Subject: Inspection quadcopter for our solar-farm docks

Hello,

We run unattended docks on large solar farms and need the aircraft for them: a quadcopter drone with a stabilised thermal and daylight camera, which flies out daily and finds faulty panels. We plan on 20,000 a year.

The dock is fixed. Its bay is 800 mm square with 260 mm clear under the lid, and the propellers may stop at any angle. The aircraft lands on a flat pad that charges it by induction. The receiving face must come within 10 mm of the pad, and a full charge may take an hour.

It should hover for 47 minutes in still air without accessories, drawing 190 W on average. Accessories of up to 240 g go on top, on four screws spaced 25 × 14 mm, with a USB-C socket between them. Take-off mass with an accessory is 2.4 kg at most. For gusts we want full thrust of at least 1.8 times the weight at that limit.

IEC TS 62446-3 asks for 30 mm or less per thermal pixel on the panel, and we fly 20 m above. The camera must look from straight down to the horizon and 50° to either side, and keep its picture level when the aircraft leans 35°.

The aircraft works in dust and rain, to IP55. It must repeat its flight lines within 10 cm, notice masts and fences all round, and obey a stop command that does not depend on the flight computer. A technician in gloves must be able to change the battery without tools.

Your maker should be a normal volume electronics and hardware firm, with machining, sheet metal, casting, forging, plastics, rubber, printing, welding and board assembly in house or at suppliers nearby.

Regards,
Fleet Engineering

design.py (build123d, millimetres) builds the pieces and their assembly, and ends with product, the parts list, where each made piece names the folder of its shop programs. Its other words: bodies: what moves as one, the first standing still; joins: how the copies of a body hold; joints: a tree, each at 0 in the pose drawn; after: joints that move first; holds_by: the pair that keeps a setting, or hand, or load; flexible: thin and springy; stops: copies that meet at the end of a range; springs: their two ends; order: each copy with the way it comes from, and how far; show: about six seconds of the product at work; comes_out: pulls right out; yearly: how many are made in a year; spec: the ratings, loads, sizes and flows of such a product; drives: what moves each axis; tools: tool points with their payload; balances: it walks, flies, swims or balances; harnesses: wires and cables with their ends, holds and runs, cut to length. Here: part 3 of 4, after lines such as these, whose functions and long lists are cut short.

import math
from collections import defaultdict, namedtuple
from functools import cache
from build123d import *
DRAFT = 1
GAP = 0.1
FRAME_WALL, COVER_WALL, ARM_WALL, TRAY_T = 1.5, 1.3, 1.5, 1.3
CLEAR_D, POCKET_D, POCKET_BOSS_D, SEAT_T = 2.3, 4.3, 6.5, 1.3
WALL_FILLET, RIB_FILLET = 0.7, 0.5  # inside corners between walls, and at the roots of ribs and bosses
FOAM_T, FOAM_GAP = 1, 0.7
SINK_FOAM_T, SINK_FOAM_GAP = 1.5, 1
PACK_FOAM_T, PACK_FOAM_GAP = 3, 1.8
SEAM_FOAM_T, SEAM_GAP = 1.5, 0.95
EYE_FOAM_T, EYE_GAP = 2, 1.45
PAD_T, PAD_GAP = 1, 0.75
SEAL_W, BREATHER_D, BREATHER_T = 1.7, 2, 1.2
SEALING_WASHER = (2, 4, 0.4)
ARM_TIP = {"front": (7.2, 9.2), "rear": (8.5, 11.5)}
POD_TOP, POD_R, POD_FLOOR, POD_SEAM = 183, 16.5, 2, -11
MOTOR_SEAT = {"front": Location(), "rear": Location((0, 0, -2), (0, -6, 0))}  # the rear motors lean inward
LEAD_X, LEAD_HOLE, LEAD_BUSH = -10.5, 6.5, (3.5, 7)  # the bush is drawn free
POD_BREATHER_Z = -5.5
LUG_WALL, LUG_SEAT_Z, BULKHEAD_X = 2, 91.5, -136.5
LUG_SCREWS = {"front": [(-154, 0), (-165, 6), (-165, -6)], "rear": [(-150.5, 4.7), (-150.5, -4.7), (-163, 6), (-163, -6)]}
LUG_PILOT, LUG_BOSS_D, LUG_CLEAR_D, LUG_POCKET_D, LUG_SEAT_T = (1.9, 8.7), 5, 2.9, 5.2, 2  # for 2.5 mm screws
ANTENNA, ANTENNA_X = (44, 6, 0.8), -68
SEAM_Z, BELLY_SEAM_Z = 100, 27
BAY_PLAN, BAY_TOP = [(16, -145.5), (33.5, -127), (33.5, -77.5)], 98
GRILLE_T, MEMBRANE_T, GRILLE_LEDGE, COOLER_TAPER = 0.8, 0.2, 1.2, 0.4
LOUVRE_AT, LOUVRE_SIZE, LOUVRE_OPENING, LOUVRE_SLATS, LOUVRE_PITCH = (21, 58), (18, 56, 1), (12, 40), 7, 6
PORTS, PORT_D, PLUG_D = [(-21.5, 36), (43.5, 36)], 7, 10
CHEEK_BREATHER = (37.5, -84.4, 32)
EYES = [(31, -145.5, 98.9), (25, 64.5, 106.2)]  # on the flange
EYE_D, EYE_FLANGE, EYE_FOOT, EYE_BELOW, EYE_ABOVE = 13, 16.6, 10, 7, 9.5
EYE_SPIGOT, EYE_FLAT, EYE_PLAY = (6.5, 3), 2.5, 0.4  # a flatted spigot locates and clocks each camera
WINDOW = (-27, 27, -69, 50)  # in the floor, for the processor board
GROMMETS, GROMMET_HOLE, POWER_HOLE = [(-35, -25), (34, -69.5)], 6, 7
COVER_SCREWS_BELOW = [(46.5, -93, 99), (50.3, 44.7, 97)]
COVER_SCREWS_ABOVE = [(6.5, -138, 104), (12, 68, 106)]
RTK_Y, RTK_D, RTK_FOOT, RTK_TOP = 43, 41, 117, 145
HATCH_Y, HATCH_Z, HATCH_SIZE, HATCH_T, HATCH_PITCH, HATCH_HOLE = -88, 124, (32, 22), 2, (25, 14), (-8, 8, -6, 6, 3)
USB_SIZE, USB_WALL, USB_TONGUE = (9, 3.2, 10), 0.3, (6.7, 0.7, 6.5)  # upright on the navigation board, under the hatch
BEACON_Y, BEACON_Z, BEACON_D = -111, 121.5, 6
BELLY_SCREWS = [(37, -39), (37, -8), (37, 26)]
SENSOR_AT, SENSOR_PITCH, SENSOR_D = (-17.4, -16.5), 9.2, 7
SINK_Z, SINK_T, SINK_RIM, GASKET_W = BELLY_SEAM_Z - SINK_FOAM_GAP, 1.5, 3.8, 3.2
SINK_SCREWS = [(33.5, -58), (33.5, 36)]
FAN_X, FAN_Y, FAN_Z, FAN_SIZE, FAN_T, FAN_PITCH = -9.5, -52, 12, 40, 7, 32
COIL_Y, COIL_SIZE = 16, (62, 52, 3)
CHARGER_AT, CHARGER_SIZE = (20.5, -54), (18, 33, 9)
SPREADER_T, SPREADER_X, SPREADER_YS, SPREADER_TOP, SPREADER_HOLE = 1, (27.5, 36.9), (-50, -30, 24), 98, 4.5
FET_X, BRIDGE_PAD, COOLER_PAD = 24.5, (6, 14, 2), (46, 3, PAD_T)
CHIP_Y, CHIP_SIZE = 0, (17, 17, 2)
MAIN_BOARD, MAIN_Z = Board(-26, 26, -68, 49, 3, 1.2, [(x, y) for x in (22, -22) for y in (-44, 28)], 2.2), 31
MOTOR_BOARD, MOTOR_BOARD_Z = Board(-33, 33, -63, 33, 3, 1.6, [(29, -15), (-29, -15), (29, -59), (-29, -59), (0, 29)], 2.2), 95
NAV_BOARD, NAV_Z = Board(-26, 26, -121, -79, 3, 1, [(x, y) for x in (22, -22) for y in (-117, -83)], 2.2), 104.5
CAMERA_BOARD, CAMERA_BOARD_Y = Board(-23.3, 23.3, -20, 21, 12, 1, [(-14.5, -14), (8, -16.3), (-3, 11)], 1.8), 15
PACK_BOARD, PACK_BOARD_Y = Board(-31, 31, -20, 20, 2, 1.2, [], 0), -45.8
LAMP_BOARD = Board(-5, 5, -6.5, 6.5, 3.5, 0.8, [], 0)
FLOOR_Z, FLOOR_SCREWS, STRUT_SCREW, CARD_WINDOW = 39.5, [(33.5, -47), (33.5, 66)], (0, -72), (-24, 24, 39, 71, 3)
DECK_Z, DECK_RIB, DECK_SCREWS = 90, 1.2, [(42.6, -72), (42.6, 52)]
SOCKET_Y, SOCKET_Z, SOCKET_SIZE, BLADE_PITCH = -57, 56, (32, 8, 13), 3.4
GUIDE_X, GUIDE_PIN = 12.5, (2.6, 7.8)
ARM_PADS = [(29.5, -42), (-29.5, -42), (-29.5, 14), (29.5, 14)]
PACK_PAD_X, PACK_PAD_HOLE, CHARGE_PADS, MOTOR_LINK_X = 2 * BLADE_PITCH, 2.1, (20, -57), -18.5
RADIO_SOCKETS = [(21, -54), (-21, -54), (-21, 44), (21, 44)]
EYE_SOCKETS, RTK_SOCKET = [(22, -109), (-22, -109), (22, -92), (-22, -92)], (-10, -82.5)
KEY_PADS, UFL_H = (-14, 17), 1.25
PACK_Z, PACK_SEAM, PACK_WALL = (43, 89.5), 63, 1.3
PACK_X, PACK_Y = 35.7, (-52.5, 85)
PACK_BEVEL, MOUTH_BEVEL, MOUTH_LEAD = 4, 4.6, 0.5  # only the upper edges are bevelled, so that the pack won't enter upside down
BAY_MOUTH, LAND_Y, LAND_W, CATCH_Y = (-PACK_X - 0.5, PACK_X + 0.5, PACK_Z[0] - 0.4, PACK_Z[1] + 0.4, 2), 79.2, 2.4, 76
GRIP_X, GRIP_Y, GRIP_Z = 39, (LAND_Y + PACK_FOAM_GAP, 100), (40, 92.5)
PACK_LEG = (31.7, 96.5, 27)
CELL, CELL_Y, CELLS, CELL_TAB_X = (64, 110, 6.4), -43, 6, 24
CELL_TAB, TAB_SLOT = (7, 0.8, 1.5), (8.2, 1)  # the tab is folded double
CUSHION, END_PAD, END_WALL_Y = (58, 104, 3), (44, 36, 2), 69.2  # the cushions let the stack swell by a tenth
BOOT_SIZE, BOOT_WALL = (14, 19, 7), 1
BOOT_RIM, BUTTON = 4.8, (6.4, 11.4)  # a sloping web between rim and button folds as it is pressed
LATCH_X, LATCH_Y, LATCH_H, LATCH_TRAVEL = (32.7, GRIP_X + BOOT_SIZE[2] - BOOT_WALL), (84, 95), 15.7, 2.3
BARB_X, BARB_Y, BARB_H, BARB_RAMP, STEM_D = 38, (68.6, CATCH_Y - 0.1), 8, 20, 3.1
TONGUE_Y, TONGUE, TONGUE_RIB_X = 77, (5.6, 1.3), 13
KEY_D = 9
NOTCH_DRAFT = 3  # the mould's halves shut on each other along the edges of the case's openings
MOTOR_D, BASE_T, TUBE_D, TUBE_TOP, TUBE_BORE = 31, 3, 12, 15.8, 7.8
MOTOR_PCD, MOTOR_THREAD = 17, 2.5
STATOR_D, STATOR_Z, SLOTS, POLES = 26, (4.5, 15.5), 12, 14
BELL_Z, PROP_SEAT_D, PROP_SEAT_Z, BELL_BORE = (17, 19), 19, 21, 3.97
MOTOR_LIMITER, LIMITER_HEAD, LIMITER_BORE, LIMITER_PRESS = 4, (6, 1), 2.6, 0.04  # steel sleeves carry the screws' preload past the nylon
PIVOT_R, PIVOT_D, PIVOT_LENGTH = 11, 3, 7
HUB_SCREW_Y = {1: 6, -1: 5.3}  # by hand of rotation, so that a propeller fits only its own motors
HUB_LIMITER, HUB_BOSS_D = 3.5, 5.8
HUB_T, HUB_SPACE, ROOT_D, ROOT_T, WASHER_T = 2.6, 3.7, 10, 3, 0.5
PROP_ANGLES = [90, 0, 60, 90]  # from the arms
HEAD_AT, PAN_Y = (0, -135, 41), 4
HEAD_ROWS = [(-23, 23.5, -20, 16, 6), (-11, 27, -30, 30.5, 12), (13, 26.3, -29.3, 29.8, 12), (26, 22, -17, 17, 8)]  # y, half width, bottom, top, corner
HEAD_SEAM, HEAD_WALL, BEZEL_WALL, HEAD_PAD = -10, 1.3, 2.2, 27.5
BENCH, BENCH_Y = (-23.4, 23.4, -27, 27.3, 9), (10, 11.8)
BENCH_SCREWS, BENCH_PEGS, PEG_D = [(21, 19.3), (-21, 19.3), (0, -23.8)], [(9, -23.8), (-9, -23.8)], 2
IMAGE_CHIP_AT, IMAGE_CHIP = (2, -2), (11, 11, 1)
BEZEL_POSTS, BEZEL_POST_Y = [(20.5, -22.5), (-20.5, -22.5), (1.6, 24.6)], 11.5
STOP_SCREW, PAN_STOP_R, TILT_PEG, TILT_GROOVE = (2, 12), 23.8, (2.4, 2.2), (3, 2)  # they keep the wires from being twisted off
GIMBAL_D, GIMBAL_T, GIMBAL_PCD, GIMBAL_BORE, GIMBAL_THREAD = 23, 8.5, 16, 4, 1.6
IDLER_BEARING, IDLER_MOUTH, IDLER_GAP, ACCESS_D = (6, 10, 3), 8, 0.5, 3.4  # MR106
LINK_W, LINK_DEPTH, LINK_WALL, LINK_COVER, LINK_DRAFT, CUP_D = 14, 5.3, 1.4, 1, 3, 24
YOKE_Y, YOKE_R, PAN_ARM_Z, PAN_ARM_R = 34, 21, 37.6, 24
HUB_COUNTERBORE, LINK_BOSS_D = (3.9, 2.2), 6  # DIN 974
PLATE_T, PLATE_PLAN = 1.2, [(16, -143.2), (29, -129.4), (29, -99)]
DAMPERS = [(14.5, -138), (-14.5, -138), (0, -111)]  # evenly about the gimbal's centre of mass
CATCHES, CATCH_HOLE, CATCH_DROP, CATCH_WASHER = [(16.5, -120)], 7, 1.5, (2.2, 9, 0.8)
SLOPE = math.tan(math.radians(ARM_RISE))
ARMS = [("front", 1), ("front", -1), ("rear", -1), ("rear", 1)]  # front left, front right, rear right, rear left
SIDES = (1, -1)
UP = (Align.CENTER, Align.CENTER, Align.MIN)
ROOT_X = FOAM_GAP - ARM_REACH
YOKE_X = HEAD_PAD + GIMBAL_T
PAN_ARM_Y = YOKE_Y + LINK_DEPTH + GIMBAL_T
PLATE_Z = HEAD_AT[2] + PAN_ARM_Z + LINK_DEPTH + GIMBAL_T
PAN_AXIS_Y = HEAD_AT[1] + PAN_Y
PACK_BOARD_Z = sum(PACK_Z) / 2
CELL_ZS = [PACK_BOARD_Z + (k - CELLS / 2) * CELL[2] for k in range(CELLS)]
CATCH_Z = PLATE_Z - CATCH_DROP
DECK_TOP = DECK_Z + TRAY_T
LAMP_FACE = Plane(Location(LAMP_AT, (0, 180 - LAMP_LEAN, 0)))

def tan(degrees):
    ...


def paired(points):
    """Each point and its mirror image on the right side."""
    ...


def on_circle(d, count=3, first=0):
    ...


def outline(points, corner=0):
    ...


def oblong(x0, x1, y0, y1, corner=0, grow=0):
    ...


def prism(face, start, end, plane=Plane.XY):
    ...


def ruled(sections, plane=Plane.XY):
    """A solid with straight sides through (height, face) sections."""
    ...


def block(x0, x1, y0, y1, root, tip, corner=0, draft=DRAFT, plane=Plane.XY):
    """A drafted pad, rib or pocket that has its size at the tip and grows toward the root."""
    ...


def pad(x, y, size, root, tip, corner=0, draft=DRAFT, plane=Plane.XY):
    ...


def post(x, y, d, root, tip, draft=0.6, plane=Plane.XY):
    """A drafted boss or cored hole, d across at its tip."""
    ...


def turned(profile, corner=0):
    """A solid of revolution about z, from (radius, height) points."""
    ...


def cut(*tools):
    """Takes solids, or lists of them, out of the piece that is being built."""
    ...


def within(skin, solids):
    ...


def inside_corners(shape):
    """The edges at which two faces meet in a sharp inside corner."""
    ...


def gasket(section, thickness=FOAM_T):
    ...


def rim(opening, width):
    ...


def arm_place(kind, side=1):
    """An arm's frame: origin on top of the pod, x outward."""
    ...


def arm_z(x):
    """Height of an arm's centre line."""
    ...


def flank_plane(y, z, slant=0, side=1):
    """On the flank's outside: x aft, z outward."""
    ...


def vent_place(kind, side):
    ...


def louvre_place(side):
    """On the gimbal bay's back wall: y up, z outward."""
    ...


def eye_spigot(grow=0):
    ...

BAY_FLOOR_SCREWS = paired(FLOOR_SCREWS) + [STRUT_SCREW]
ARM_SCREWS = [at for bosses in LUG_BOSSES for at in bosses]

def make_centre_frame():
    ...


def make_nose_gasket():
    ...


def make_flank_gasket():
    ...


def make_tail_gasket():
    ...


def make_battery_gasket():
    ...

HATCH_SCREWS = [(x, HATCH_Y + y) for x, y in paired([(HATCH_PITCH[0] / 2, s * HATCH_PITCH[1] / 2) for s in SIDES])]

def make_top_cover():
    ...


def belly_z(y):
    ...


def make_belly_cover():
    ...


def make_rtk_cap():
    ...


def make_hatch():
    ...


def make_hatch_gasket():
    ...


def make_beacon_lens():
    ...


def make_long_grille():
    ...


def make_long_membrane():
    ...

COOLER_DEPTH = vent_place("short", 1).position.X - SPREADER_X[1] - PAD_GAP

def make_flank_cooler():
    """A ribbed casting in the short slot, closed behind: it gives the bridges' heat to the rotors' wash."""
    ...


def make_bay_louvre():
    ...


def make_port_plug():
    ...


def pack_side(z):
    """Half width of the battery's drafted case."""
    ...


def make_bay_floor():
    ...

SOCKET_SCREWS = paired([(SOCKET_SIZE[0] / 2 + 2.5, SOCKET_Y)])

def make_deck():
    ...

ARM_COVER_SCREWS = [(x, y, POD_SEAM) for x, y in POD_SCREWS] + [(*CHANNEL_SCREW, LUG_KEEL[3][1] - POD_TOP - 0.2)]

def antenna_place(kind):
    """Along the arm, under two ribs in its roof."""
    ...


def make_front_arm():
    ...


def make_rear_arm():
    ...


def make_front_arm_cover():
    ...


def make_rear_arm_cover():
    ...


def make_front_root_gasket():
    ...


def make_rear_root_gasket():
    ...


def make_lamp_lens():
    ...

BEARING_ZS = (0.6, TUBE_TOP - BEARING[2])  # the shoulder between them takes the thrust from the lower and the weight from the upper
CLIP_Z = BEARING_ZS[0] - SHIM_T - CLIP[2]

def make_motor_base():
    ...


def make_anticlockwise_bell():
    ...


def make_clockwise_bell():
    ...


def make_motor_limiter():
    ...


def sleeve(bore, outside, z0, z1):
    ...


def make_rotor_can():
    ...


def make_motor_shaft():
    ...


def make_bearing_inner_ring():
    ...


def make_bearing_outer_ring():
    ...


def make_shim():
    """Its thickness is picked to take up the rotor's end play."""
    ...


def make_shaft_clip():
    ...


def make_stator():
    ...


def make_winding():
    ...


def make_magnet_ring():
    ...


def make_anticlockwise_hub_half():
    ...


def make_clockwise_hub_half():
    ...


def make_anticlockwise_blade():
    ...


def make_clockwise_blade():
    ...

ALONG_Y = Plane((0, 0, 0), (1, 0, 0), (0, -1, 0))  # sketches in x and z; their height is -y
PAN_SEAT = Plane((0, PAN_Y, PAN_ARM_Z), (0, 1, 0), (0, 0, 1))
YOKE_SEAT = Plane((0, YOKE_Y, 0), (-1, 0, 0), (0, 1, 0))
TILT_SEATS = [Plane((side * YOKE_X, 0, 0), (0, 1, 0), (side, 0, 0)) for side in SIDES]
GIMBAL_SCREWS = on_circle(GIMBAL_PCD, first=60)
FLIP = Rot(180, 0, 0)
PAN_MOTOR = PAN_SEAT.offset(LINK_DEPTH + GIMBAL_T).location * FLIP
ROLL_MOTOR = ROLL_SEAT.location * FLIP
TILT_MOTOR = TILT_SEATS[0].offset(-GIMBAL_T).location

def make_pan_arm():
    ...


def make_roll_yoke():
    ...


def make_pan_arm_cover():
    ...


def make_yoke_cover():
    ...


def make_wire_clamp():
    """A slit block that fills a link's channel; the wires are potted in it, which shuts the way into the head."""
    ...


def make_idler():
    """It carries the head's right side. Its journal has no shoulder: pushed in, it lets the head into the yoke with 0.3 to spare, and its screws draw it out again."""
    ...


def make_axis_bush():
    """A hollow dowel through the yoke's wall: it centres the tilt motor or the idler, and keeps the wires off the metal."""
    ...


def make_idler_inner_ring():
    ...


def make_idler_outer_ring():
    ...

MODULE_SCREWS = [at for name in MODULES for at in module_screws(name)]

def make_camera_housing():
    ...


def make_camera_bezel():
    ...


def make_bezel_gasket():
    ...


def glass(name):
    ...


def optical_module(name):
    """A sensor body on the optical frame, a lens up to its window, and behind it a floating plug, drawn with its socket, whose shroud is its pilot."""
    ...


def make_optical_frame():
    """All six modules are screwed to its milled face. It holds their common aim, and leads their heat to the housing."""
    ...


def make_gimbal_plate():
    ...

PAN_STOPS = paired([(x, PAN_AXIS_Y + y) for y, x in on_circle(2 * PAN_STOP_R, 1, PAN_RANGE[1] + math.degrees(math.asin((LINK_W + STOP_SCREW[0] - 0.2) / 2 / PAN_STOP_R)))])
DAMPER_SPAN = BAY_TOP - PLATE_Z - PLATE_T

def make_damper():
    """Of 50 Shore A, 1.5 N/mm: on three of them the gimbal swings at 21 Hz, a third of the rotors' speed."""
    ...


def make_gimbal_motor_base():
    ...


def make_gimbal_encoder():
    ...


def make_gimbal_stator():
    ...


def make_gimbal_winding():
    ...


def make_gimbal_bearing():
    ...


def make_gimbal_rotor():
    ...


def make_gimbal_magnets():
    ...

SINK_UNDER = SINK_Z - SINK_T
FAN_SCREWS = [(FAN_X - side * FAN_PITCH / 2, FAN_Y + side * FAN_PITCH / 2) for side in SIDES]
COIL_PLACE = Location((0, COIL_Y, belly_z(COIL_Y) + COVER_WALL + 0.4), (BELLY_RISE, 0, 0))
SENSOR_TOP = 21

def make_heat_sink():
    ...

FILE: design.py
def make_heat_spreader():
    """It lies on the deck under the four bridges, and its flanges stand behind the flank coolers."""
    (waist, edge), (front, wing, rear), t = SPREADER_X, SPREADER_YS, SPREADER_T
    with BuildPart() as spreader:
        with BuildSketch(Plane.XZ.offset(-rear)):
            add(oblong(-edge, edge, DECK_TOP, SPREADER_TOP + 9, 2 * t))
            add(oblong(-edge, edge, DECK_TOP, SPREADER_TOP + 9, 2 * t, -t), mode=Mode.SUBTRACT)
        extrude(amount=rear - wing)
        split(bisect_by=Plane.XY.offset(SPREADER_TOP), keep=Keep.BOTTOM)
        add(prism(oblong(-waist, waist, front, rear - 5, 2), DECK_TOP, DECK_TOP + t))
        cut([post(x, y, SPREADER_HOLE, DECK_Z, MOTOR_BOARD_Z, 0) for x, y in MOTOR_BOARD.holes[:2]])
    return spreader.part


def make_sink_gasket():
    return gasket(rim((*WINDOW, 4), GASKET_W), SINK_FOAM_T)


def slab(size, corner=0.5):
    with BuildPart() as piece:
        with BuildSketch():
            RectangleRounded(*size[:2], corner)
        extrude(amount=size[2])
    return piece.part


def make_fan_frame():
    with BuildPart() as frame:
        with BuildSketch():
            RectangleRounded(FAN_SIZE, FAN_SIZE, 2.5)
            Circle(FAN_SIZE / 2 - 1.2, mode=Mode.SUBTRACT)
            with GridLocations(FAN_PITCH, FAN_PITCH, 2, 2):
                Circle(1.15, mode=Mode.SUBTRACT)
        extrude(amount=FAN_T)
        with BuildSketch(Plane.XY.offset(FAN_T)):
            Circle(FAN_SIZE / 4)
            with PolarLocations(0.36 * FAN_SIZE, 3, -90):
                Rectangle(FAN_SIZE / 4, 2.4)
        extrude(amount=-1.4)
    return frame.part


def make_fan_rotor():
    with BuildPart() as rotor:
        with Locations((0, 0, 0.5)):
            Cylinder(FAN_SIZE / 4, FAN_T - 2.2, align=UP)
        with Locations((0, 0, 2.9)), PolarLocations(0.34 * FAN_SIZE, 9):
            Box(0.22 * FAN_SIZE, 6, 0.6, rotation=(38, 0, 0))
    return rotor.part


# ---------------------------------------------------------------- Battery


@cache
def pack_form(half, wall=0):
    """The case's tray (half 0) or lid (half 1), drafted from the seam; a room reaches past it."""
    way = 2 * half - 1
    shells = []
    for x, (y0, y1), z, corner, edge in ((PACK_X, PACK_Y, PACK_Z[half], 3, 2), (GRIP_X, (GRIP_Y[0] - 5, GRIP_Y[1]), GRIP_Z[half], 3.2, 2.4)):
        top = z - way * wall
        lean = abs(top - PACK_SEAM) * tan(0.7)
        shell = ruled([(PACK_SEAM - way * wall / 2, oblong(-x, x, y0, y1, corner, -wall)), (top, oblong(-x, x, y0, y1, corner, -wall - lean))])
        shells.append(shell.fillet(edge - wall, shell.faces().sort_by(Axis.Z)[-half].edges()))
    if half:
        reach = PACK_Z[1] + pack_side(PACK_Z[1]) - PACK_BEVEL - wall * math.sqrt(2)
        for side in SIDES:
            shells[0] = shells[0].split(Plane((0, 0, reach), z_dir=(side, 0, 1)), Keep.BOTTOM)
    case, grip = shells[0], shells[1].split(Plane((0, GRIP_Y[0] + wall, PACK_SEAM), z_dir=(0, 1, -way * tan(0.55))), Keep.TOP)
    if wall == PACK_WALL:  # the room is rounded behind the sealing face, and along the lid's bevels
        grip = grip.fillet(WALL_FILLET, grip.faces().sort_by(Axis.Y)[0].edges().filter_by(lambda edge: abs(edge.center().Z - PACK_SEAM) > wall))
        if half:
            bevels = [face for side in SIDES for face in case.faces().filter_by(Axis((0, 0, 0), (side, 0, 1)))]
            case = case.fillet(WALL_FILLET - GAP, [edge for face in bevels for edge in face.edges()])
    form = case.fuse(grip)
    return form.fillet(WALL_FILLET + wall, inside_corners(form))


def pack_notches(half, grow=0):
    """Half of each opening along the seam: buttons, barbs, plug and key."""
    way = 2 * half - 1
    spans = [(*sorted((side * (x - 2), side * (x + 1))), y0 - play, y1 + play, high) for side in SIDES
             for x, (y0, y1), play, high in ((GRIP_X, LATCH_Y, 0.05, LATCH_H + 0.7), (PACK_X, BARB_Y, 0.5, BARB_H + 1.2))]
    spans.append((0.9 - SOCKET_SIZE[0] / 2, SOCKET_SIZE[0] / 2 - 0.9, PACK_Y[0] - 1, PACK_Y[0] + 2, 8.2))
    notches = [block(x0 - grow, x1 + grow, y0 - grow, y1 + grow, PACK_SEAM - way, PACK_SEAM + way * (high / 2 + grow), 0, NOTCH_DRAFT) for x0, x1, y0, y1, high in spans]
    return notches + [post(0, PACK_SEAM, KEY_D + 0.1 + 2 * grow, -GRIP_Y[1] - 1, -GRIP_Y[1] + 2, 0, ALONG_Y)]


def pack_half(half):
    way = 2 * half - 1
    roof = GRIP_Z[half] - way * PACK_WALL / 2
    stop, middle, core = LATCH_X[0] - LATCH_TRAVEL, sum(LATCH_Y) / 2, pack_form(half, PACK_WALL / 2)
    with BuildPart() as case:
        add(pack_form(half))
        cut(pack_form(half, PACK_WALL))
        # Buttressed ribs that stop the latches and seat their springs, and rails that guide them
        add(within(core, [block(x - 0.62, x + 0.62, y0, y1, roof, PACK_SEAM, 0, 0.5) for x, y0, y1 in paired([(stop - 0.69, TONGUE_Y - 5.5, LATCH_Y[1]), (TONGUE_RIB_X, END_WALL_Y, TONGUE_Y + 7)])]))
        add(within(core, [pad(0, END_WALL_Y, (END_PAD[0], 1.2), roof, PACK_SEAM, 0, 0.5)]))  # end stop for the cells
        add(within(core, [pad(x, y, (8, 1.2), roof, PACK_SEAM + way * STEM_D, 0, 0.5) for x, y in paired([(stop - 4.7, middle)])]))
        add(within(core, [pad(x, y, (GRIP_X - stop + 1, 1.2), roof, PACK_SEAM + way * (LATCH_H + 0.8) / 2, 0, 0.5) for x, y in paired([((GRIP_X + stop) / 2, middle)])]))
        fillet(inside_corners(case.part).filter_by(lambda edge: not half or abs(edge.center().X) < stop or edge.center().Y > middle - 1), RIB_FILLET)
        if not half:
            tongues = paired([(PACK_X - PACK_WALL - 0.66, y) for y in (-30, 10, 50)])  # they locate the lid
            add(within(core, [pad(x + math.copysign(0.7, x), y, (2.6, 2), PACK_Z[0], PACK_SEAM - 0.2, 0, 0.5) for x, y in tongues]))
            add([pad(x, y, (1.1, 1.8), PACK_SEAM - 0.5, PACK_SEAM + 1.5) for x, y in tongues])
            add([pad(x, y, (2.2, 3.6), roof, z, 1, 3) for x, y, z in paired([PACK_LEG])])
        cut(pack_notches(half), post(middle, PACK_SEAM, STEM_D + 0.5, -stop - 1, stop + 1, 0, Plane.YZ))
        cut(pad(0, TONGUE_Y, (2 * stop + 2, TONGUE[0] + 0.6), PACK_SEAM - way, PACK_SEAM + way * (TONGUE[1] / 2 + 0.35)) - pad(0, TONGUE_Y, (2 * TONGUE_RIB_X + 4, 9), 55, 70),
            pad(0, TONGUE_Y, (2 * TONGUE_RIB_X + 4, TONGUE[0] + 0.3), PACK_SEAM - way, PACK_SEAM + way * (TONGUE[1] / 2 + 0.2)))  # guides for the latches' tongues
    return case.part


def make_battery_tray():
    return pack_half(0)


def make_battery_lid():
    return pack_half(1)


def make_battery_latch():
    """The left one, at the height of the case's seam: a hollow button, and a barb that catches behind the frame's tail wall."""
    back, face = LATCH_X[0], PACK_X - PACK_WALL - 0.1
    y, size = sum(LATCH_Y) / 2, (LATCH_Y[1] - LATCH_Y[0] - 0.3, LATCH_H)
    with BuildPart() as latch:
        add(pad(y, 0, size, back, GRIP_X + 1.5, 3, DRAFT, Plane.YZ))
        add(pad(y, 0, (BUTTON[0] + 0.4, BUTTON[1]), back, LATCH_X[1], 2, DRAFT, Plane.YZ))
        chamfer(latch.faces().sort_by(Axis.X)[-1].edges(), 0.5)
        add(prism(oblong(BARB_Y[0], LATCH_Y[0] + 2, -BARB_H / 2 - 3, BARB_H / 2 + 3), back, face, Plane.YZ))
        add([pad(LATCH_Y[1] + 0.3, z, (2.8, 1.3), back, GRIP_X - PACK_WALL - 0.15, 0, DRAFT, Plane.YZ) for z in (-3, 3)])  # lips that keep it in
        crest = BARB_Y[1] - 0.5
        add(prism(outline([(face - 1, BARB_Y[0]), (BARB_X - (crest - BARB_Y[0]) * tan(BARB_RAMP), BARB_Y[0]), (BARB_X, crest), (BARB_X, BARB_Y[1]), (face - 1, BARB_Y[1])]), -BARB_H / 2, BARB_H / 2))
        add(pad(TONGUE_Y, 0, TONGUE, back + 0.5, TONGUE_RIB_X - 1.5, 0, 0.5, Plane.YZ))  # a tongue behind the barb runs in two ribs, so that it can't cock
        cut(pad(y, 0, (size[0] - 3, size[1] - 3), back - 1, GRIP_X, 1.5, DRAFT, Plane.YZ), pad(y, 0, (SPRING_D + 0.3, BUTTON[1] - 2.4), back, LATCH_X[1] - 1.5, 1, DRAFT, Plane.YZ))
        add(post(y, 0, STEM_D, LATCH_X[1] - 1, back - LATCH_TRAVEL - 2, plane=Plane.YZ))  # its stem runs through the spring and the stop rib
    return latch.part


def boot_form(share=0):
    """The boot's outside (0) or its room (1): a stiff rim, a sloping web and the pad over the button."""
    (w, h, top), wall = BOOT_SIZE, share * BOOT_WALL
    foot, crown = oblong(-w / 2, w / 2, -h / 2, h / 2, 4, -wall), oblong(-BUTTON[0] / 2, BUTTON[0] / 2, -BUTTON[1] / 2, BUTTON[1] / 2, 1.8)
    slope = (top - BOOT_RIM) / ((w - BUTTON[0]) / 2)
    return ruled([(-wall, foot), (BOOT_RIM + wall * (slope - 1), foot), (top - wall, crown)])


def make_latch_boot():
    with BuildPart() as boot:
        add(boot_form())
        cut(boot_form(1))
    return boot.part


SPRING_X = LATCH_X[0] - LATCH_TRAVEL - 0.04
SPRING_D, SPRING_WIRE, SPRING_FREE, SPRING_FITTED = 4.6, 0.5, 19, LATCH_X[1] - 1.5 - SPRING_X


def make_latch_spring():
    return sleeve(SPRING_D - 2 * SPRING_WIRE, SPRING_D, 0, SPRING_FITTED)


def make_cell():
    with BuildPart() as cell:
        with Locations((0, CELL[1] / 2)):
            add(slab(CELL, 2))
        with Locations(*paired([(CELL_TAB_X, 0.5, CELL[2] / 2)])):
            Box(CELL_TAB[0], CELL_Y - PACK_BOARD_Y + PACK_BOARD.thickness + CELL_TAB[2] + 0.5, CELL_TAB[1], align=(Align.CENTER, Align.MAX, Align.CENTER))
    return cell.part


def make_cell_cushion():
    return slab(CUSHION, 3)


def make_cell_end_pad():
    return slab(END_PAD, 2)


def make_battery_plug():
    reach = PACK_BOARD_Y - PACK_BOARD.thickness - PACK_Y[0]
    with BuildPart() as plug:
        Box(SOCKET_SIZE[0] - 2, 8, reach, align=UP)
        with GridLocations(BLADE_PITCH, 0, 6, 1):
            Box(0.8, 5, reach + 5, align=UP)
        chamfer(plug.edges().group_by(Axis.Z)[-1], 0.25)
        r, tip = GUIDE_PIN[0] / 2, reach + GUIDE_PIN[1]
        add([Pos(side * GUIDE_X, 0) * turned([(0, 0), (r, 0), (r, tip - 2), (r - 0.8, tip), (0, tip)]) for side in SIDES])  # tapered pins lead the blades
    return plug.part


def make_battery_socket():
    with BuildPart() as socket:
        with BuildSketch():
            SlotCenterToCenter(2 * SOCKET_SCREWS[0][0], 5)
            with Locations(*[(x, 0) for x, _ in SOCKET_SCREWS]):
                Circle(CLEAR_D / 2, mode=Mode.SUBTRACT)
        extrude(amount=SEAT_T)
        Box(*SOCKET_SIZE, align=UP)
        with Locations((0, SOCKET_SIZE[1] / 2, PACK_SEAM - SOCKET_Z)), GridLocations(BLADE_PITCH, 0, 6, 1):
            Box(0.86, 11, 5.4, mode=Mode.SUBTRACT)
        mouth, r = Plane((0, SOCKET_SIZE[1] / 2, PACK_SEAM - SOCKET_Z), (1, 0, 0), (0, -1, 0)), GUIDE_PIN[0] / 2 + 0.03
        cut([pad((k - 2.5) * BLADE_PITCH, 0, (0.86, 5.4), -GAP, 0.8, 0, 35, mouth) for k in range(6)],
            [mouth * Pos(side * GUIDE_X, 0) * turned([(0, -GAP), (r + 0.6, -GAP), (r, 0.5), (r, GUIDE_PIN[1] - 0.3), (0, GUIDE_PIN[1] - 0.3)]) for side in SIDES])
    return socket.part


def make_power_key():
    return turned([(0, -5), (KEY_D / 2 + 1.5, -5), (KEY_D / 2 + 1.5, -PACK_WALL - 0.1), (KEY_D / 2, -PACK_WALL - 0.1), (KEY_D / 2, 0.2), (KEY_D / 2 - 0.5, 0.6), (0, 0.6)])


# ---------------------------------------------------------------- Boards, sensors and standard parts


def bare_board(board):
    with BuildPart() as laminate:
        with BuildSketch():
            add(oblong(*board[:5]))
            for hole in board.holes:
                with Locations(hole):
                    Circle(board.hole_d / 2, mode=Mode.SUBTRACT)
        extrude(amount=board.thickness)
    return laminate.part


def make_main_board():
    return bare_board(MAIN_BOARD)


def make_motor_board():
    with BuildPart() as board:
        add(bare_board(MOTOR_BOARD))
        with Locations(*paired([(PACK_PAD_X, SOCKET_Y)]), CHARGE_PADS), GridLocations(BLADE_PITCH, 0, 2, 1):
            Hole(PACK_PAD_HOLE / 2)
    return board.part


def make_navigation_board():
    return bare_board(NAV_BOARD)


def make_camera_board():
    return bare_board(CAMERA_BOARD)

def make_battery_board():
    """The cells' tabs pass through plated slots, and are soldered on the open front."""
    with BuildPart() as board:
        add(bare_board(PACK_BOARD))
        with BuildSketch(), GridLocations(2 * CELL_TAB_X, CELL[2], 2, CELLS):
            SlotOverall(*TAB_SLOT)
        extrude(amount=PACK_BOARD.thickness, mode=Mode.SUBTRACT)
    return board.part


def make_lamp_board():
    return bare_board(LAMP_BOARD)


def make_fisheye():
    with BuildPart() as eye:
        with BuildSketch(Plane.XZ):
            with BuildLine():
                Polyline((0, EYE_ABOVE), (0, -EYE_BELOW), (EYE_FOOT / 2, -EYE_BELOW), (EYE_FOOT / 2, -1.2), (EYE_FLANGE / 2, -1.2), (EYE_FLANGE / 2, 0), (EYE_D / 2, 0), (EYE_D / 2, EYE_ABOVE - 3.6), (EYE_D / 2 - 0.5, EYE_ABOVE - 3.6))
                TangentArc((0, EYE_ABOVE), (EYE_D / 2 - 0.5, EYE_ABOVE - 3.6), tangent=(1, 0))
            make_face()
        revolve()
        add(ruled([(-EYE_BELOW - EYE_SPIGOT[1], eye_spigot(-0.3)), (0.3 - EYE_BELOW - EYE_SPIGOT[1], eye_spigot()), (1 - EYE_BELOW, eye_spigot())]))
    return eye.part


def make_fisheye_gasket():
    return sleeve(EYE_D, EYE_FLANGE, 0, EYE_FOAM_T)


def make_belly_sensor():
    with BuildPart() as sensor:
        Box(20, 11, 6, align=(Align.CENTER, Align.CENTER, Align.MAX))
        with GridLocations(SENSOR_PITCH, 0, 2, 1):
            Cylinder(SENSOR_D / 2, SENSOR_TOP - belly_z(SENSOR_AT[1]) - 0.4, align=(Align.CENTER, Align.CENTER, Align.MAX))
    return sensor.part


def make_rtk_antenna():
    return turned([(0, 0), (16, 0), (16, 4), (11, 4), (11, 24), (0, 24)])


def make_usb_socket():
    """An accessory's plug reaches it through the opening under the hatch."""
    width, depth, height = USB_SIZE
    with BuildPart() as socket:
        with BuildSketch():
            SlotOverall(width, depth)
        extrude(amount=height)
        with BuildSketch(Plane.XY.offset(height)):
            SlotOverall(width - 2 * USB_WALL, depth - 2 * USB_WALL)
            Rectangle(*USB_TONGUE[:2], mode=Mode.SUBTRACT)
        extrude(amount=-USB_TONGUE[2], mode=Mode.SUBTRACT)
    return socket.part


def grommet(bore, hole=GROMMET_HOLE):
    r = hole / 2
    return turned([(bore / 2, -1), (r + 1, -1), (r + 1, 0), (r, 0), (r, FRAME_WALL), (r + 1, FRAME_WALL), (r + 1, FRAME_WALL + 1), (bore / 2, FRAME_WALL + 1)])


def screw(d, length, head_d, head_h, point=0, key=0):
    """A pan or button head screw, with a cross recess or, given its key, a hexagon socket."""
    tip = [(0.2, -length), (d / 2, point - length)] if point else [(0.38 * d, -length), (d / 2, 0.12 * d - length)]
    with BuildPart() as piece:
        add(turned([(0, -length), *tip, (d / 2, 0), (head_d / 2, 0), (head_d / 2, head_h * (0.2 if key else 0.5)), (head_d * 0.3, head_h), (0, head_h)]))
        with BuildSketch(Plane.XY.offset(head_h)):
            if key:
                RegularPolygon(key / 2, 6, major_radius=False)
            else:
                Rectangle(d, d / 4)
                Rectangle(d / 4, d)
        extrude(amount=-0.65 * head_h, mode=Mode.SUBTRACT)
    return piece.part


def nut(d, flats, height):
    with BuildPart() as piece:
        with BuildSketch():
            RegularPolygon(flats / 2, 6, major_radius=False)
            Circle(d / 2, mode=Mode.SUBTRACT)
        extrude(amount=height)
    return piece.part


# ---------------------------------------------------------------- Assembly

SEATS = [arm_place(kind, side) for kind, side in ARMS]
MOTORS = [seat * MOTOR_SEAT[kind] for seat, (kind, _) in zip(SEATS, ARMS)]
ROTORS = [motor * Rot(0, 0, angle) for motor, angle in zip(MOTORS, PROP_ANGLES)]
HANDS = [-1, 1, -1, 1]
PIVOTS = [[rotor * Rot(0, 0, turn) * Pos(PIVOT_R, 0, PROP_SEAT_Z + HUB_T) for turn in (0, 180)] for rotor in ROTORS]
HUB_TOP = PROP_SEAT_Z + 2 * HUB_T + HUB_SPACE
HUB_PLACES = (Pos(0, 0, PROP_SEAT_Z), Pos(0, 0, HUB_TOP) * FLIP)
HUB_SCREWS = [rotor * Pos(0, side * HUB_SCREW_Y[hand], HUB_TOP) for rotor, hand in zip(ROTORS, HANDS) for side in SIDES]
HEAD = Pos(HEAD_AT)
GIMBAL_MOTORS = [HEAD * motor for motor in (PAN_MOTOR, ROLL_MOTOR, TILT_MOTOR)]
GIMBAL_ROTORS = [GIMBAL_MOTORS[0], HEAD * YOKE_SEAT.offset(LINK_DEPTH + GIMBAL_T).location * FLIP, GIMBAL_MOTORS[2]]
IDLER = HEAD * TILT_SEATS[1].location * FLIP
CHANNEL = (LINK_WALL + LINK_DEPTH) / 2
WIRE_CLAMPS = [HEAD * plane.location * Pos(x - way * r, y - r) * Rot(0, 0, -45 * way) * Pos(0, r + CHANNEL) * Rot(0, 90, 0)
               for plane, x, y, r, way in ((Plane.XY, -YOKE_X, YOKE_Y, YOKE_R, -1), (Plane.YZ, PAN_ARM_Y, PAN_ARM_Z, PAN_ARM_R, 1))]
LAMP_BOARD_PLACE = LAMP_FACE.offset(-ARM_WALL - LAMP_BOARD.thickness).location * Pos(-0.5, 0)
CAMERA_BOARD_PLACE = HEAD * ALONG_Y.offset(-CAMERA_BOARD_Y).location
PACK_BOARD_PLACE = Pos(0, PACK_BOARD_Y, PACK_BOARD_Z) * ALONG_Y.location


def head_inside(y):
    """Half width inside the camera housing."""
    (y0, w0, *_), (y1, w1, *_) = HEAD_ROWS[1:3]
    return w0 + (w1 - w0) * (y + 1 - y0) / (y1 - y0) - HEAD_WALL


if __name__ == "__main__":
    tapping, long_tapping, arm_screw = screw(2, 6, 3.8, 1.66, point=1.6), screw(2, 8, 3.8, 1.66, point=1.6), screw(2.5, 10, 4.8, 2.07, point=2)
    breather = Cylinder(BREATHER_D / 2, BREATHER_T, align=UP)
    m1_6x3, m1_6x4, m1_6x5, m2x4, m2x10 = screw(1.6, 3, 3.2, 1.3), screw(1.6, 4, 3.2, 1.3), screw(1.6, 5, 3.2, 1.3), screw(2, 4, 4, 1.6), screw(2, 10, 4, 1.6)
    m2_5x6, m2_5x12 = screw(2.5, 6, 4.7, 1.4, key=1.5), screw(2.5, 12, 4.7, 1.4, key=1.5)
    front_arm, rear_arm, front_cover, rear_cover = make_front_arm(), make_rear_arm(), make_front_arm_cover(), make_rear_arm_cover()
    base, latch = make_motor_base(), make_battery_latch()
    stator, winding, magnets = make_stator(), make_winding(), make_magnet_ring()
    gimbal_stator, gimbal_winding = make_gimbal_stator(), make_gimbal_winding()
    clockwise, anticlockwise = make_clockwise_blade(), make_anticlockwise_blade()
    assembly = Compound(children=[
        make_centre_frame(),  # Centre frame-1
        make_top_cover(),  # Top cover-1
        Pos(0, 0, SEAM_Z) * make_nose_gasket(),  # Nose gasket-1
        *[Location((0, 0, SEAM_Z + z), (0, turn, 0)) * make_flank_gasket() for z, turn in ((0, 0), (SEAM_FOAM_T, 180))],  # Flank gasket
        Pos(0, 0, SEAM_Z) * make_tail_gasket(),  # Tail gasket-1
        ALONG_Y.offset(-LAND_Y - (PACK_FOAM_T + PACK_FOAM_GAP) / 2).location * make_battery_gasket(),  # Battery gasket-1
        make_belly_cover(),  # Belly cover-1
        make_bay_floor(),  # Bay floor-1
        make_deck(),  # Deck-1
        Pos(0, RTK_Y, RTK_FOOT) * make_rtk_cap(),  # RTK cap-1
        Pos(0, RTK_Y, RTK_FOOT) * make_rtk_antenna(),  # RTK antenna-1
        Pos(0, HATCH_Y, HATCH_Z) * make_hatch(),  # Hatch-1
        Pos(0, HATCH_Y, HATCH_Z) * make_hatch_gasket(),  # Hatch gasket-1
        Pos(0, BEACON_Y, BEACON_Z) * make_beacon_lens(),  # Beacon lens-1
        *[vent_place("long", side) * Pos(0, 0, -GRILLE_T) * make_long_grille() for side in SIDES],  # Long grille
        *[vent_place("short", side) * make_flank_cooler() for side in SIDES],  # Flank cooler
        *[vent_place("short", side) * Pos(0, 0, -COOLER_DEPTH - PAD_T) * slab(COOLER_PAD) for side in SIDES],  # Cooler pad
        *[vent_place("long", side) * Pos(0, 0, -GRILLE_T - MEMBRANE_T) * make_long_membrane() for side in SIDES],  # Long membrane
        *[louvre_place(side).offset(MEMBRANE_T).location * make_bay_louvre() for side in SIDES],  # Bay louvre
        *[louvre_place(side).location * slab((*LOUVRE_SIZE[:2], MEMBRANE_T), 3) for side in SIDES],  # Louvre membrane
        *[flank_plane(y, z, 0, side) * make_port_plug() for y, z in PORTS for side in SIDES],  # Port plug
        *[Pos(p) * make_fisheye() for p in paired(EYES)],  # Fisheye camera
        *[seat * Location((POD_R - 0.2, 0, POD_BREATHER_Z), (0, -90, 0)) * breather for seat in SEATS],  # Breather
        *[Location(at, (-90, 0, 0)) * breather for at in paired([CHEEK_BREATHER])],  # Breather
        *[Pos(p) * make_fisheye_gasket() for p in paired(EYES)],  # Fisheye gasket
        Pos(*GROMMETS[0], BELLY_SEAM_Z) * grommet(4),  # Grommet-1
        Pos(*GROMMETS[1], BELLY_SEAM_Z) * grommet(5.2, POWER_HOLE),  # Power grommet-1
        Pos(0, PAN_AXIS_Y, BAY_TOP) * grommet(2),  # Gimbal grommet-1
        make_heat_sink(),  # Heat sink-1
        Pos(0, 0, SINK_Z) * make_sink_gasket(),  # Sink gasket-1
        Pos(FAN_X, FAN_Y, FAN_Z) * make_fan_frame(),  # Fan frame-1
        Pos(FAN_X, FAN_Y, FAN_Z) * make_fan_rotor(),  # Fan rotor-1
        COIL_PLACE * slab(COIL_SIZE, 16),  # Charging coil-1
        Pos(*CHARGER_AT, SINK_UNDER) * FLIP * slab(CHARGER_SIZE, 1),  # Charger-1
        Pos(*SENSOR_AT, SENSOR_TOP) * make_belly_sensor(),  # Belly sensor-1
        Pos(0, 0, MAIN_Z) * make_main_board(),  # Main board-1
        Pos(0, CHIP_Y, MAIN_Z - CHIP_SIZE[2]) * slab(CHIP_SIZE),  # Processor-1
        Pos(0, CHIP_Y, MAIN_Z - CHIP_SIZE[2] - PAD_GAP) * slab((*CHIP_SIZE[:2], PAD_T), 1.5),  # Thermal pad-1
        Pos(0, 0, MOTOR_BOARD_Z) * make_motor_board(),  # Motor board-1
        make_heat_spreader(),  # Heat spreader-1
        *[Pos(math.copysign(FET_X, x), y, DECK_TOP + SPREADER_T) * slab(BRIDGE_PAD) for x, y in ARM_PADS],  # Bridge pad
        Pos(0, 0, NAV_Z) * make_navigation_board(),  # Navigation board-1
        Pos(0, HATCH_Y, NAV_Z + NAV_BOARD.thickness) * make_usb_socket(),  # USB socket-1
        Pos(0, SOCKET_Y, SOCKET_Z) * make_battery_socket(),  # Battery socket-1
        *[Pos(x, y, LUG_SEAT_Z - LUG_SEAT_T) * FLIP * arm_screw for x, y in ARM_SCREWS],  # Arm screw
        *[Pos(x, y, z - SEAT_T) * FLIP * tapping for x, y, z in paired(COVER_SCREWS_BELOW)],  # Cover screw
        *[Pos(x, y, z + SEAT_T + SEALING_WASHER[2]) * tapping for x, y, z in paired(COVER_SCREWS_ABOVE)],  # Cover screw
        *[Pos(x, y, z + SEAT_T) * sleeve(*SEALING_WASHER[:2], 0, SEALING_WASHER[2] + GAP) for x, y, z in paired(COVER_SCREWS_ABOVE)],  # Sealing washer
        *[Pos(x, y, HATCH_Z + HATCH_T) * long_tapping for x, y in HATCH_SCREWS],  # Hatch screw
        *[Pos(x, y, BELLY_SEAM_Z - SEAT_T) * FLIP * tapping for x, y in paired(BELLY_SCREWS)],  # Belly screw
        *[Pos(x, y, SINK_UNDER) * FLIP * long_tapping for x, y in paired(SINK_SCREWS)],  # Sink screw
        *[Pos(x, y, FLOOR_Z + TRAY_T) * tapping for x, y in BAY_FLOOR_SCREWS],  # Floor screw
        *[Pos(x, y, DECK_TOP) * tapping for x, y in paired(DECK_SCREWS)],  # Deck screw
        *[Pos(x, y, SOCKET_Z + SEAT_T) * tapping for x, y in SOCKET_SCREWS],  # Socket screw
        *[Pos(x, y, MOTOR_BOARD_Z + MOTOR_BOARD.thickness) * tapping for x, y in MOTOR_BOARD.holes],  # Motor board screw
        *[Pos(x, y, NAV_Z + NAV_BOARD.thickness) * tapping for x, y in NAV_BOARD.holes],  # Navigation board screw
        *[Pos(x, y, MAIN_Z + MAIN_BOARD.thickness) * m2x4 for x, y in MAIN_BOARD.holes],  # Main board screw
        *[Pos(x, y, FAN_Z) * FLIP * m2x10 for x, y in FAN_SCREWS],  # Fan screw
        *[seat * front_arm for seat in SEATS[:2]],  # Front arm
        *[seat * rear_arm for seat in SEATS[2:]],  # Rear arm
        *[seat * front_cover for seat in SEATS[:2]],  # Front arm cover
        *[seat * rear_cover for seat in SEATS[2:]],  # Rear arm cover
        *[seat * Plane.YZ.offset(ROOT_X - FOAM_T).location * make_front_root_gasket() for seat in SEATS[:2]],  # Front root gasket
        *[seat * Plane.YZ.offset(ROOT_X - FOAM_T).location * make_rear_root_gasket() for seat in SEATS[2:]],  # Rear root gasket
        *[seat * Pos(x, y, z - SEAT_T) * FLIP * tapping for seat in SEATS for x, y, z in ARM_COVER_SCREWS],  # Arm cover screw
        *[seat * LAMP_FACE.location * make_lamp_lens() for seat in SEATS[:2]],  # Front lamp lens
        *[seat * LAMP_FACE.location * make_lamp_lens() for seat in SEATS[2:]],  # Rear lamp lens
        *[seat * LAMP_BOARD_PLACE * make_lamp_board() for seat in SEATS],  # Lamp board
        *[seat * antenna_place(kind) * FLIP * slab(ANTENNA) for seat, (kind, _) in zip(SEATS, ARMS)],  # Radio antenna
        *[motor * base for motor in MOTORS],  # Motor base
        *[motor * stator for motor in MOTORS],  # Stator
        *[motor * winding for motor in MOTORS],  # Winding
        *[motor * Pos(LEAD_X, 0) * sleeve(*LEAD_BUSH, -POD_FLOOR, BASE_T) for motor in MOTORS],  # Lead bush
        *[motor * Pos(0, 0, z) * make_bearing_outer_ring() for motor in MOTORS for z in BEARING_ZS],  # Bearing outer ring
        *[motor * Pos(0, 0, z) * make_bearing_inner_ring() for motor in MOTORS for z in BEARING_ZS],  # Bearing inner ring
        *[motor * Pos(x, y) * make_motor_limiter() for motor in MOTORS for x, y in on_circle(MOTOR_PCD)],  # Motor limiter
        *[motor * Pos(x, y, -POD_FLOOR - LIMITER_HEAD[1]) * FLIP * m2_5x6 for motor in MOTORS for x, y in on_circle(MOTOR_PCD)],  # Motor screw
        *[rotor * make_clockwise_bell() for rotor in ROTORS[::2]],  # Clockwise bell
        *[rotor * make_anticlockwise_bell() for rotor in ROTORS[1::2]],  # Anticlockwise bell
        *[rotor * make_rotor_can() for rotor in ROTORS],  # Rotor can
        *[rotor * magnets for rotor in ROTORS],  # Magnet ring
        *[rotor * make_motor_shaft() for rotor in ROTORS],  # Motor shaft
        *[rotor * make_shim() for rotor in ROTORS],  # Shim
        *[rotor * Pos(0, 0, CLIP_Z) * make_shaft_clip() for rotor in ROTORS],  # Shaft clip
        *[rotor * place * make_clockwise_hub_half() for rotor in ROTORS[::2] for place in HUB_PLACES],  # Clockwise hub half
        *[rotor * place * make_anticlockwise_hub_half() for rotor in ROTORS[1::2] for place in HUB_PLACES],  # Anticlockwise hub half
        *[place * sleeve(LIMITER_BORE, HUB_LIMITER + LIMITER_PRESS, PROP_SEAT_Z - HUB_TOP, 0) for place in HUB_SCREWS],  # Hub limiter
        *[place * m2_5x12 for place in HUB_SCREWS],  # Propeller screw
        *[pivot * Pos(0, 0, (HUB_SPACE - PIVOT_LENGTH) / 2) * Cylinder(PIVOT_D / 2, PIVOT_LENGTH, align=UP) for pair in PIVOTS for pivot in pair],  # Blade pin
        *[pivot * sleeve(PIVOT_D + 0.2, 8, HUB_SPACE - WASHER_T, HUB_SPACE) for pair in PIVOTS for pivot in pair],  # Blade washer
        *[pivot * Pos(0, 0, GAP + ROOT_T / 2) * clockwise for pair in PIVOTS[::2] for pivot in pair],  # Clockwise blade
        *[pivot * Pos(0, 0, GAP + ROOT_T / 2) * anticlockwise for pair in PIVOTS[1::2] for pivot in pair],  # Anticlockwise blade
        Pos(0, 0, PLATE_Z) * make_gimbal_plate(),  # Gimbal plate-1
        *[Pos(x, y, PLATE_Z + PLATE_T) * screw(*STOP_SCREW, 4, 1.6) for x, y in PAN_STOPS],  # Stop screw
        *[Pos(x, y, PLATE_Z) * FLIP * nut(STOP_SCREW[0], 4, 1.6) for x, y in PAN_STOPS],  # Stop nut
        *[Pos(x, y, BAY_TOP - DAMPER_SPAN / 2) * make_damper() for x, y in DAMPERS],  # Damper
        *[Pos(x, y, CATCH_Z) * sleeve(*CATCH_WASHER[:2], -CATCH_WASHER[2], 0) for x, y in paired(CATCHES)],  # Catch washer
        *[Pos(x, y, CATCH_Z - CATCH_WASHER[2]) * FLIP * tapping for x, y in paired(CATCHES)],  # Catch screw
        HEAD * make_pan_arm(),  # Pan arm-1
        HEAD * make_pan_arm_cover(),  # Pan arm cover-1
        HEAD * make_roll_yoke(),  # Roll yoke-1
        *[HEAD * Rot(0, turn, 0) * make_yoke_cover() for turn in (0, 180)],  # Yoke cover
        *[clamp * make_wire_clamp() for clamp in WIRE_CLAMPS],  # Wire clamp
        *[motor * make_gimbal_motor_base() for motor in GIMBAL_MOTORS],  # Gimbal motor base
        *[motor * make_gimbal_encoder() for motor in GIMBAL_MOTORS],  # Gimbal encoder
        *[motor * gimbal_stator for motor in GIMBAL_MOTORS],  # Gimbal stator
        *[motor * gimbal_winding for motor in GIMBAL_MOTORS],  # Gimbal winding
        *[motor * Pos(0, 0, z) * make_gimbal_bearing() for motor in GIMBAL_MOTORS for z in (1, 4)],  # Gimbal bearing
        *[motor * make_gimbal_rotor() for motor in GIMBAL_ROTORS],  # Gimbal rotor
        *[motor * make_gimbal_magnets() for motor in GIMBAL_ROTORS],  # Gimbal magnets
        IDLER * make_idler(),  # Idler-1
        *[HEAD * seat.location * make_axis_bush() for seat in TILT_SEATS],  # Axis bush
        IDLER * Pos(0, 0, GIMBAL_T) * make_idler_inner_ring(),  # Idler inner ring-1
        IDLER * Pos(0, 0, GIMBAL_T) * make_idler_outer_ring(),  # Idler outer ring-1
        *[HEAD * seat.location * Pos(x, y, HUB_COUNTERBORE[1]) * FLIP * m1_6x5 for seat in (PAN_SEAT, YOKE_SEAT) for x, y in GIMBAL_SCREWS],  # Hub screw
        *[motor * Pos(x, y, -LINK_WALL) * FLIP * m1_6x3 for motor in GIMBAL_MOTORS[:2] for x, y in GIMBAL_SCREWS],  # Link screw
        *[HEAD * seat.location * Pos(x, y, LINK_WALL) * m1_6x3 for seat in TILT_SEATS for x, y in GIMBAL_SCREWS],  # Link screw
        *[HEAD * Location((head_inside(y), y, z), (0, -90, 0)) * m1_6x4 for y, z in GIMBAL_SCREWS],  # Tilt motor screw
        HEAD * make_camera_housing(),  # Camera housing-1
        HEAD * make_camera_bezel(),  # Camera bezel-1
        HEAD * ALONG_Y.offset(-HEAD_SEAM).location * make_bezel_gasket(),  # Bezel gasket-1
        *[HEAD * Location((-HEAD_PAD, y, z), (0, 90, 0)) * Cylinder(ACCESS_D / 2, BREATHER_T, align=UP) for y, z in GIMBAL_SCREWS],  # Head breather
        CAMERA_BOARD_PLACE * make_camera_board(),  # Camera board-1
        *[CAMERA_BOARD_PLACE * Pos(x, z) * FLIP * m1_6x4 for x, z in CAMERA_BOARD.holes],  # Camera board screw
        CAMERA_BOARD_PLACE * Pos(*IMAGE_CHIP_AT) * FLIP * slab(IMAGE_CHIP),  # Image processor-1
        CAMERA_BOARD_PLACE * Pos(*IMAGE_CHIP_AT, -IMAGE_CHIP[2]) * FLIP * slab((*IMAGE_CHIP[:2], PAD_T)),  # Head thermal pad-1
        HEAD * make_optical_frame(),  # Optical frame-1
        *[HEAD * Location((x, BENCH_Y[0], z), (90, 0, 0)) * m1_6x5 for x, z in BENCH_SCREWS],  # Optical frame screw
        *[HEAD * Location((x, BENCH_Y[1], z), (-90, 0, 0)) * m1_6x4 for x, z in MODULE_SCREWS],  # Module screw
        *[HEAD * Location((x, BEZEL_POST_Y + 2, z), (-90, 0, 0)) * m1_6x5 for x, z in BEZEL_POSTS],  # Bezel screw
        HEAD * optical_module("wide"),  # Wide camera-1
        HEAD * optical_module("medium"),  # Medium camera-1
        HEAD * optical_module("tele"),  # Tele camera-1
        HEAD * optical_module("thermal"),  # Thermal camera-1
        HEAD * optical_module("ranger"),  # Rangefinder-1
        HEAD * optical_module("lamp"),  # Infrared lamp-1
        HEAD * glass("wide"),  # Wide window-1
        HEAD * glass("medium"),  # Medium window-1
        HEAD * glass("tele"),  # Tele window-1
        HEAD * glass("thermal"),  # Thermal window-1
        HEAD * glass("ranger"),  # Ranger window-1
        HEAD * glass("lamp"),  # Lamp window-1
        make_battery_tray(),  # Battery tray-1
        make_battery_lid(),  # Battery lid-1
        *[Pos(0, CELL_Y, z) * make_cell() for z in CELL_ZS],  # Cell
        *[Pos(0, CELL_Y + CELL[1] / 2, z) * make_cell_cushion() for z in (PACK_Z[0] + PACK_WALL, CELL_ZS[-1] + CELL[2])],  # Cell cushion
        Location((0, CELL_Y + CELL[1], PACK_BOARD_Z), (-90, 0, 0)) * make_cell_end_pad(),  # Cell end pad-1
        PACK_BOARD_PLACE * make_battery_board(),  # Battery board-1
        PACK_BOARD_PLACE * Pos(0, PACK_SEAM - PACK_BOARD_Z, PACK_BOARD.thickness) * make_battery_plug(),  # Battery plug-1
        Location((0, GRIP_Y[1], PACK_SEAM), (-90, 0, 0)) * make_power_key(),  # Power key-1
        *[Location((0, 0, PACK_SEAM), (0, turn, 0)) * latch for turn in (0, 180)],  # Battery latch
        *[Location((0, sum(LATCH_Y) / 2, PACK_SEAM), (0, turn, 0)) * Plane.YZ.offset(GRIP_X).location * make_latch_boot() for turn in (0, 180)],  # Latch boot
        *[Location((side * SPRING_X, sum(LATCH_Y) / 2, PACK_SEAM), (0, side * 90, 0)) * make_latch_spring() for side in SIDES],  # Latch spring
    ])


# ---------------------------------------------------------------- Wiring, all

ABOVE, BELOW, AHEAD, BEHIND, LEFT, RIGHT = (0, 0, 1), (0, 0, -1), (0, -1, 0), (0, 1, 0), (1, 0, 0), (-1, 0, 0)
CORNERS = ["front left", "front right", "rear right", "rear left"]
COLOURS = {**dict.fromkeys(("VBAT", "CHARGE", "VSYS", "+12V", "+5V", "VHEAD", "VTILT", "VROLL", "VPAN"), "red"), "GND": "black"}
NAV_UFL_Z, BAY_ROOF = NAV_Z + NAV_BOARD.thickness + UFL_H, BAY_TOP + FRAME_WALL
CHARGER_Z = SINK_UNDER - CHARGER_SIZE[2] / 2


def numbered(k, *names):
    return [f"{name}-{k}" for name in names]


def arm_copies(k):
    end = ARMS[k - 1][0].capitalize()
    return numbered(2 - k % 2, f"{end} arm", f"{end} arm cover", f"{end} lamp lens", f"{end} root gasket")


def arm_screws(k):
    owners = [n for n, (kind, _) in enumerate(ARMS, 1) for _ in LUG_SCREWS[kind]]
    return [f"Arm screw-{n}" for n, owner in enumerate(owners, 1) if owner == k]


def socket(board, ref, **more):
    return {"board": f"{board} board-1", "ref": ref, **more}


def lead(on, at, out, by="lead", **more):
    return {"on": on, "by": by, "at": tuple(at), "out": tuple(out), **more}


def held(by, on, at, along, **more):
    return {"by": by, "on": on, "at": tuple(at), "along": tuple(along), **more}


def coax(start, end):
    return {"kind": "micro coax", "d": 0.81, "from": start, "to": end, "amps": 0.1}


def pin_to_pin(nets, start, end, size, amps, first=1):
    """Wires from pin first of one end to pin 1 of the other, and so on; the supply's carry the amps."""
    return [[net, f"{start}.{first + k}", f"{end}.{k + 1}", f"{size} {COLOURS.get(net, ('white', 'blue')[k % 2])}", amps if net in COLOURS else 0.01] for k, net in enumerate(nets)]


def arm_harness(k):
    (kind, side), seat, shell = ARMS[k - 1], SEATS[k - 1], arm_copies(k)[0]
    at = lambda x, y, z: tuple((seat * Pos(x, y, z)).position)
    inside = lambda x, y, up: at(x, y, arm_z(x) + up)
    way = lambda *v: tuple(Vector(at(*v)) - seat.position)
    lead_hole, down_motor = MOTORS[k - 1] * Pos(LEAD_X, 0), -MOTORS[k - 1].z_axis.direction
    down_arm = way(*Vector(-1, 0, -SLOPE).normalized())
    (pad_x, pad_y), (radio_x, radio_y) = ARM_PADS[k - 1], RADIO_SOCKETS[k - 1]
    # The coax ends on the main board's sockets X1 to X4; beside the battery it is taped to the wall.
    to_radio = {"front": [105, (side * 36, -67, 97), (side * 31, -65.5, 88), (side * 31, -65.5, 46), (side * 31, -58, 35)],
                "rear": [37, (side * 43, 48.5, 96), "wall", 58, (side * 39, 46, 58), (side * 38.5, radio_y, 42), (side * 33, radio_y, 34.5)]}[kind]
    wall = {"wall": held("tape", "Centre frame-1", (side * DECK_SCREWS[1][0], DECK_SCREWS[1][1] - 2.7, 76), BELOW, after=arm_screws(k)[-1])} if kind == "rear" else {}
    motor, lamp, channel, antenna, lug, phases = ARM_CUTS[kind]
    return {
        "name": f"{CORNERS[k - 1].capitalize()} arm", "after": f"Motor screw-{3 * k}",
        "ends": {"motor": lead(f"Winding-{k}", (lead_hole * Pos(0, 0, STATOR_Z[0] - 0.9)).position, down_motor, row=way(0, 1, 0), pitch=1.7),
                 "lamp": {"board": f"Lamp board-{k}", "ref": "J1"},
                 "antenna": lead(f"Radio antenna-{k}", (seat * antenna_place(kind) * Pos(-ANTENNA[0] / 2, 0, -ANTENNA[2] / 2)).position, down_arm, "solder"),
                 "bridge": socket("Motor", f"J{5 + k}", out=ABOVE, after="Motor board screw-5"),
                 "radio": lead("Main board-1", (radio_x, radio_y, MAIN_Z + MAIN_BOARD.thickness + UFL_H), ABOVE, "U.FL", exit=(side, 0, 0), row=BEHIND, after=arm_screws(k)[-1])},
        "holds": {"potting": held("glue", f"Lead bush-{k}", (lead_hole * Pos(0, 0, -POD_FLOOR / 2)).position, down_motor),  # silicone fills the bush between the wires
                  "neck": held("glue", shell, inside(-34, 0, ARM_TIP[kind][1] - 5.5), down_arm), "root": held("glue", shell, inside(-112, -0.8, 2.5), down_arm),
                  "lug": held("glue", shell, at(LUG_SCREWS[kind][-1][0], 0, SEAM_Z - POD_TOP), way(-1, 0, 0)), **wall},
        "runs": [["motor", 4.6, "potting", motor, inside(-20, 0, 2), "neck"], ["lamp", lamp, at(0, 0, -12), at(-14, 0, -16), "neck"],
                 ["neck", channel, inside(ANTENNA_X, 0, 0), "root"], ["antenna", antenna, "root"],
                 ["root", lug, inside(-132, -1.3, -1), at(-142, -1, SEAM_Z - POD_TOP - 1), at(LUG_SCREWS[kind][0][0], -4.4 * (kind == "front"), SEAM_Z - POD_TOP - 1), "lug"],
                 ["lug", phases, (pad_x + side * 4, pad_y + math.copysign(9, pad_y), 105), "bridge"], ["lug", *to_radio, "radio"]],
        "wires": [[f"{phase}{k}", f"bridge.{n}", f"motor.{n}", f"AWG22 silicone {colour}", 5] for n, (phase, colour) in enumerate(zip("UVW", ("black", "grey", "white")), 1)]
        + [["VLAMP>VBAT", "bridge.4", "lamp.1", "AWG32 PTFE red", 0.02], [f"LAMP{k}>LAMP", "bridge.5", "lamp.2", "AWG32 PTFE black", 0.02]],
        "cables": [coax("antenna", "radio")],
    }


def eye_harness(k):
    (x, y, z), (socket_x, socket_y) = paired(EYES)[k - 1], EYE_SOCKETS[k - 1]
    side, eye = SIDES[(k - 1) % 2], f"Fisheye camera-{k}"
    if k < 3:
        end, clip = lead(eye, (x, y + EYE_FOOT / 2, z - 4), BEHIND), held("tape", "Centre frame-1", (x, -120, BAY_ROOF + 0.5), BEHIND)
        first, second = [(x, -131, BAY_ROOF + 2)], [(side * 33, socket_y - 2, 105)]
    else:
        end, clip = lead(eye, (x, y - EYE_FOOT / 2, z - 4), AHEAD), held("tape", "Motor board-1", (side * 22, -6, MOTOR_BOARD_Z + MOTOR_BOARD.thickness + 0.5), AHEAD)
        first, second = [(side * 18, 28, 102)], [(side * 23, -45, 103), (side * 31, -80, 107)]
    return {"name": f"Fisheye {k}", "after": "Fisheye camera-4", "ends": {"eye": end, "hub": lead("Navigation board-1", (socket_x, socket_y, NAV_UFL_Z), ABOVE, "U.FL", exit=(side, 0, 0), row=BEHIND)}, "holds": {"clip": clip},
            "runs": [["eye", EYE_CUTS[k > 2][0], *first, "clip", EYE_CUTS[k > 2][1], *second, "hub"]], "cables": [coax("eye", "hub")]}


def battery_lead(name, ref, x, wires):
    cups = lead("Battery socket-1", (x, SOCKET_Y, SOCKET_Z + SOCKET_SIZE[2]), ABOVE, "solder", row=LEFT, pitch=BLADE_PITCH)
    return {"name": name, "after": "Socket screw-2", "ends": {"socket": cups, "board": socket("Motor", ref, out=AHEAD, after="Motor board screw-5")},
            "runs": [["socket", 43, (x, SOCKET_Y - 7, 82), (x, SOCKET_Y - 12.5, 92), "board"]], "wires": wires}


def in_head(x, y, z):
    return tuple(Vector(HEAD_AT) + (x, y, z))
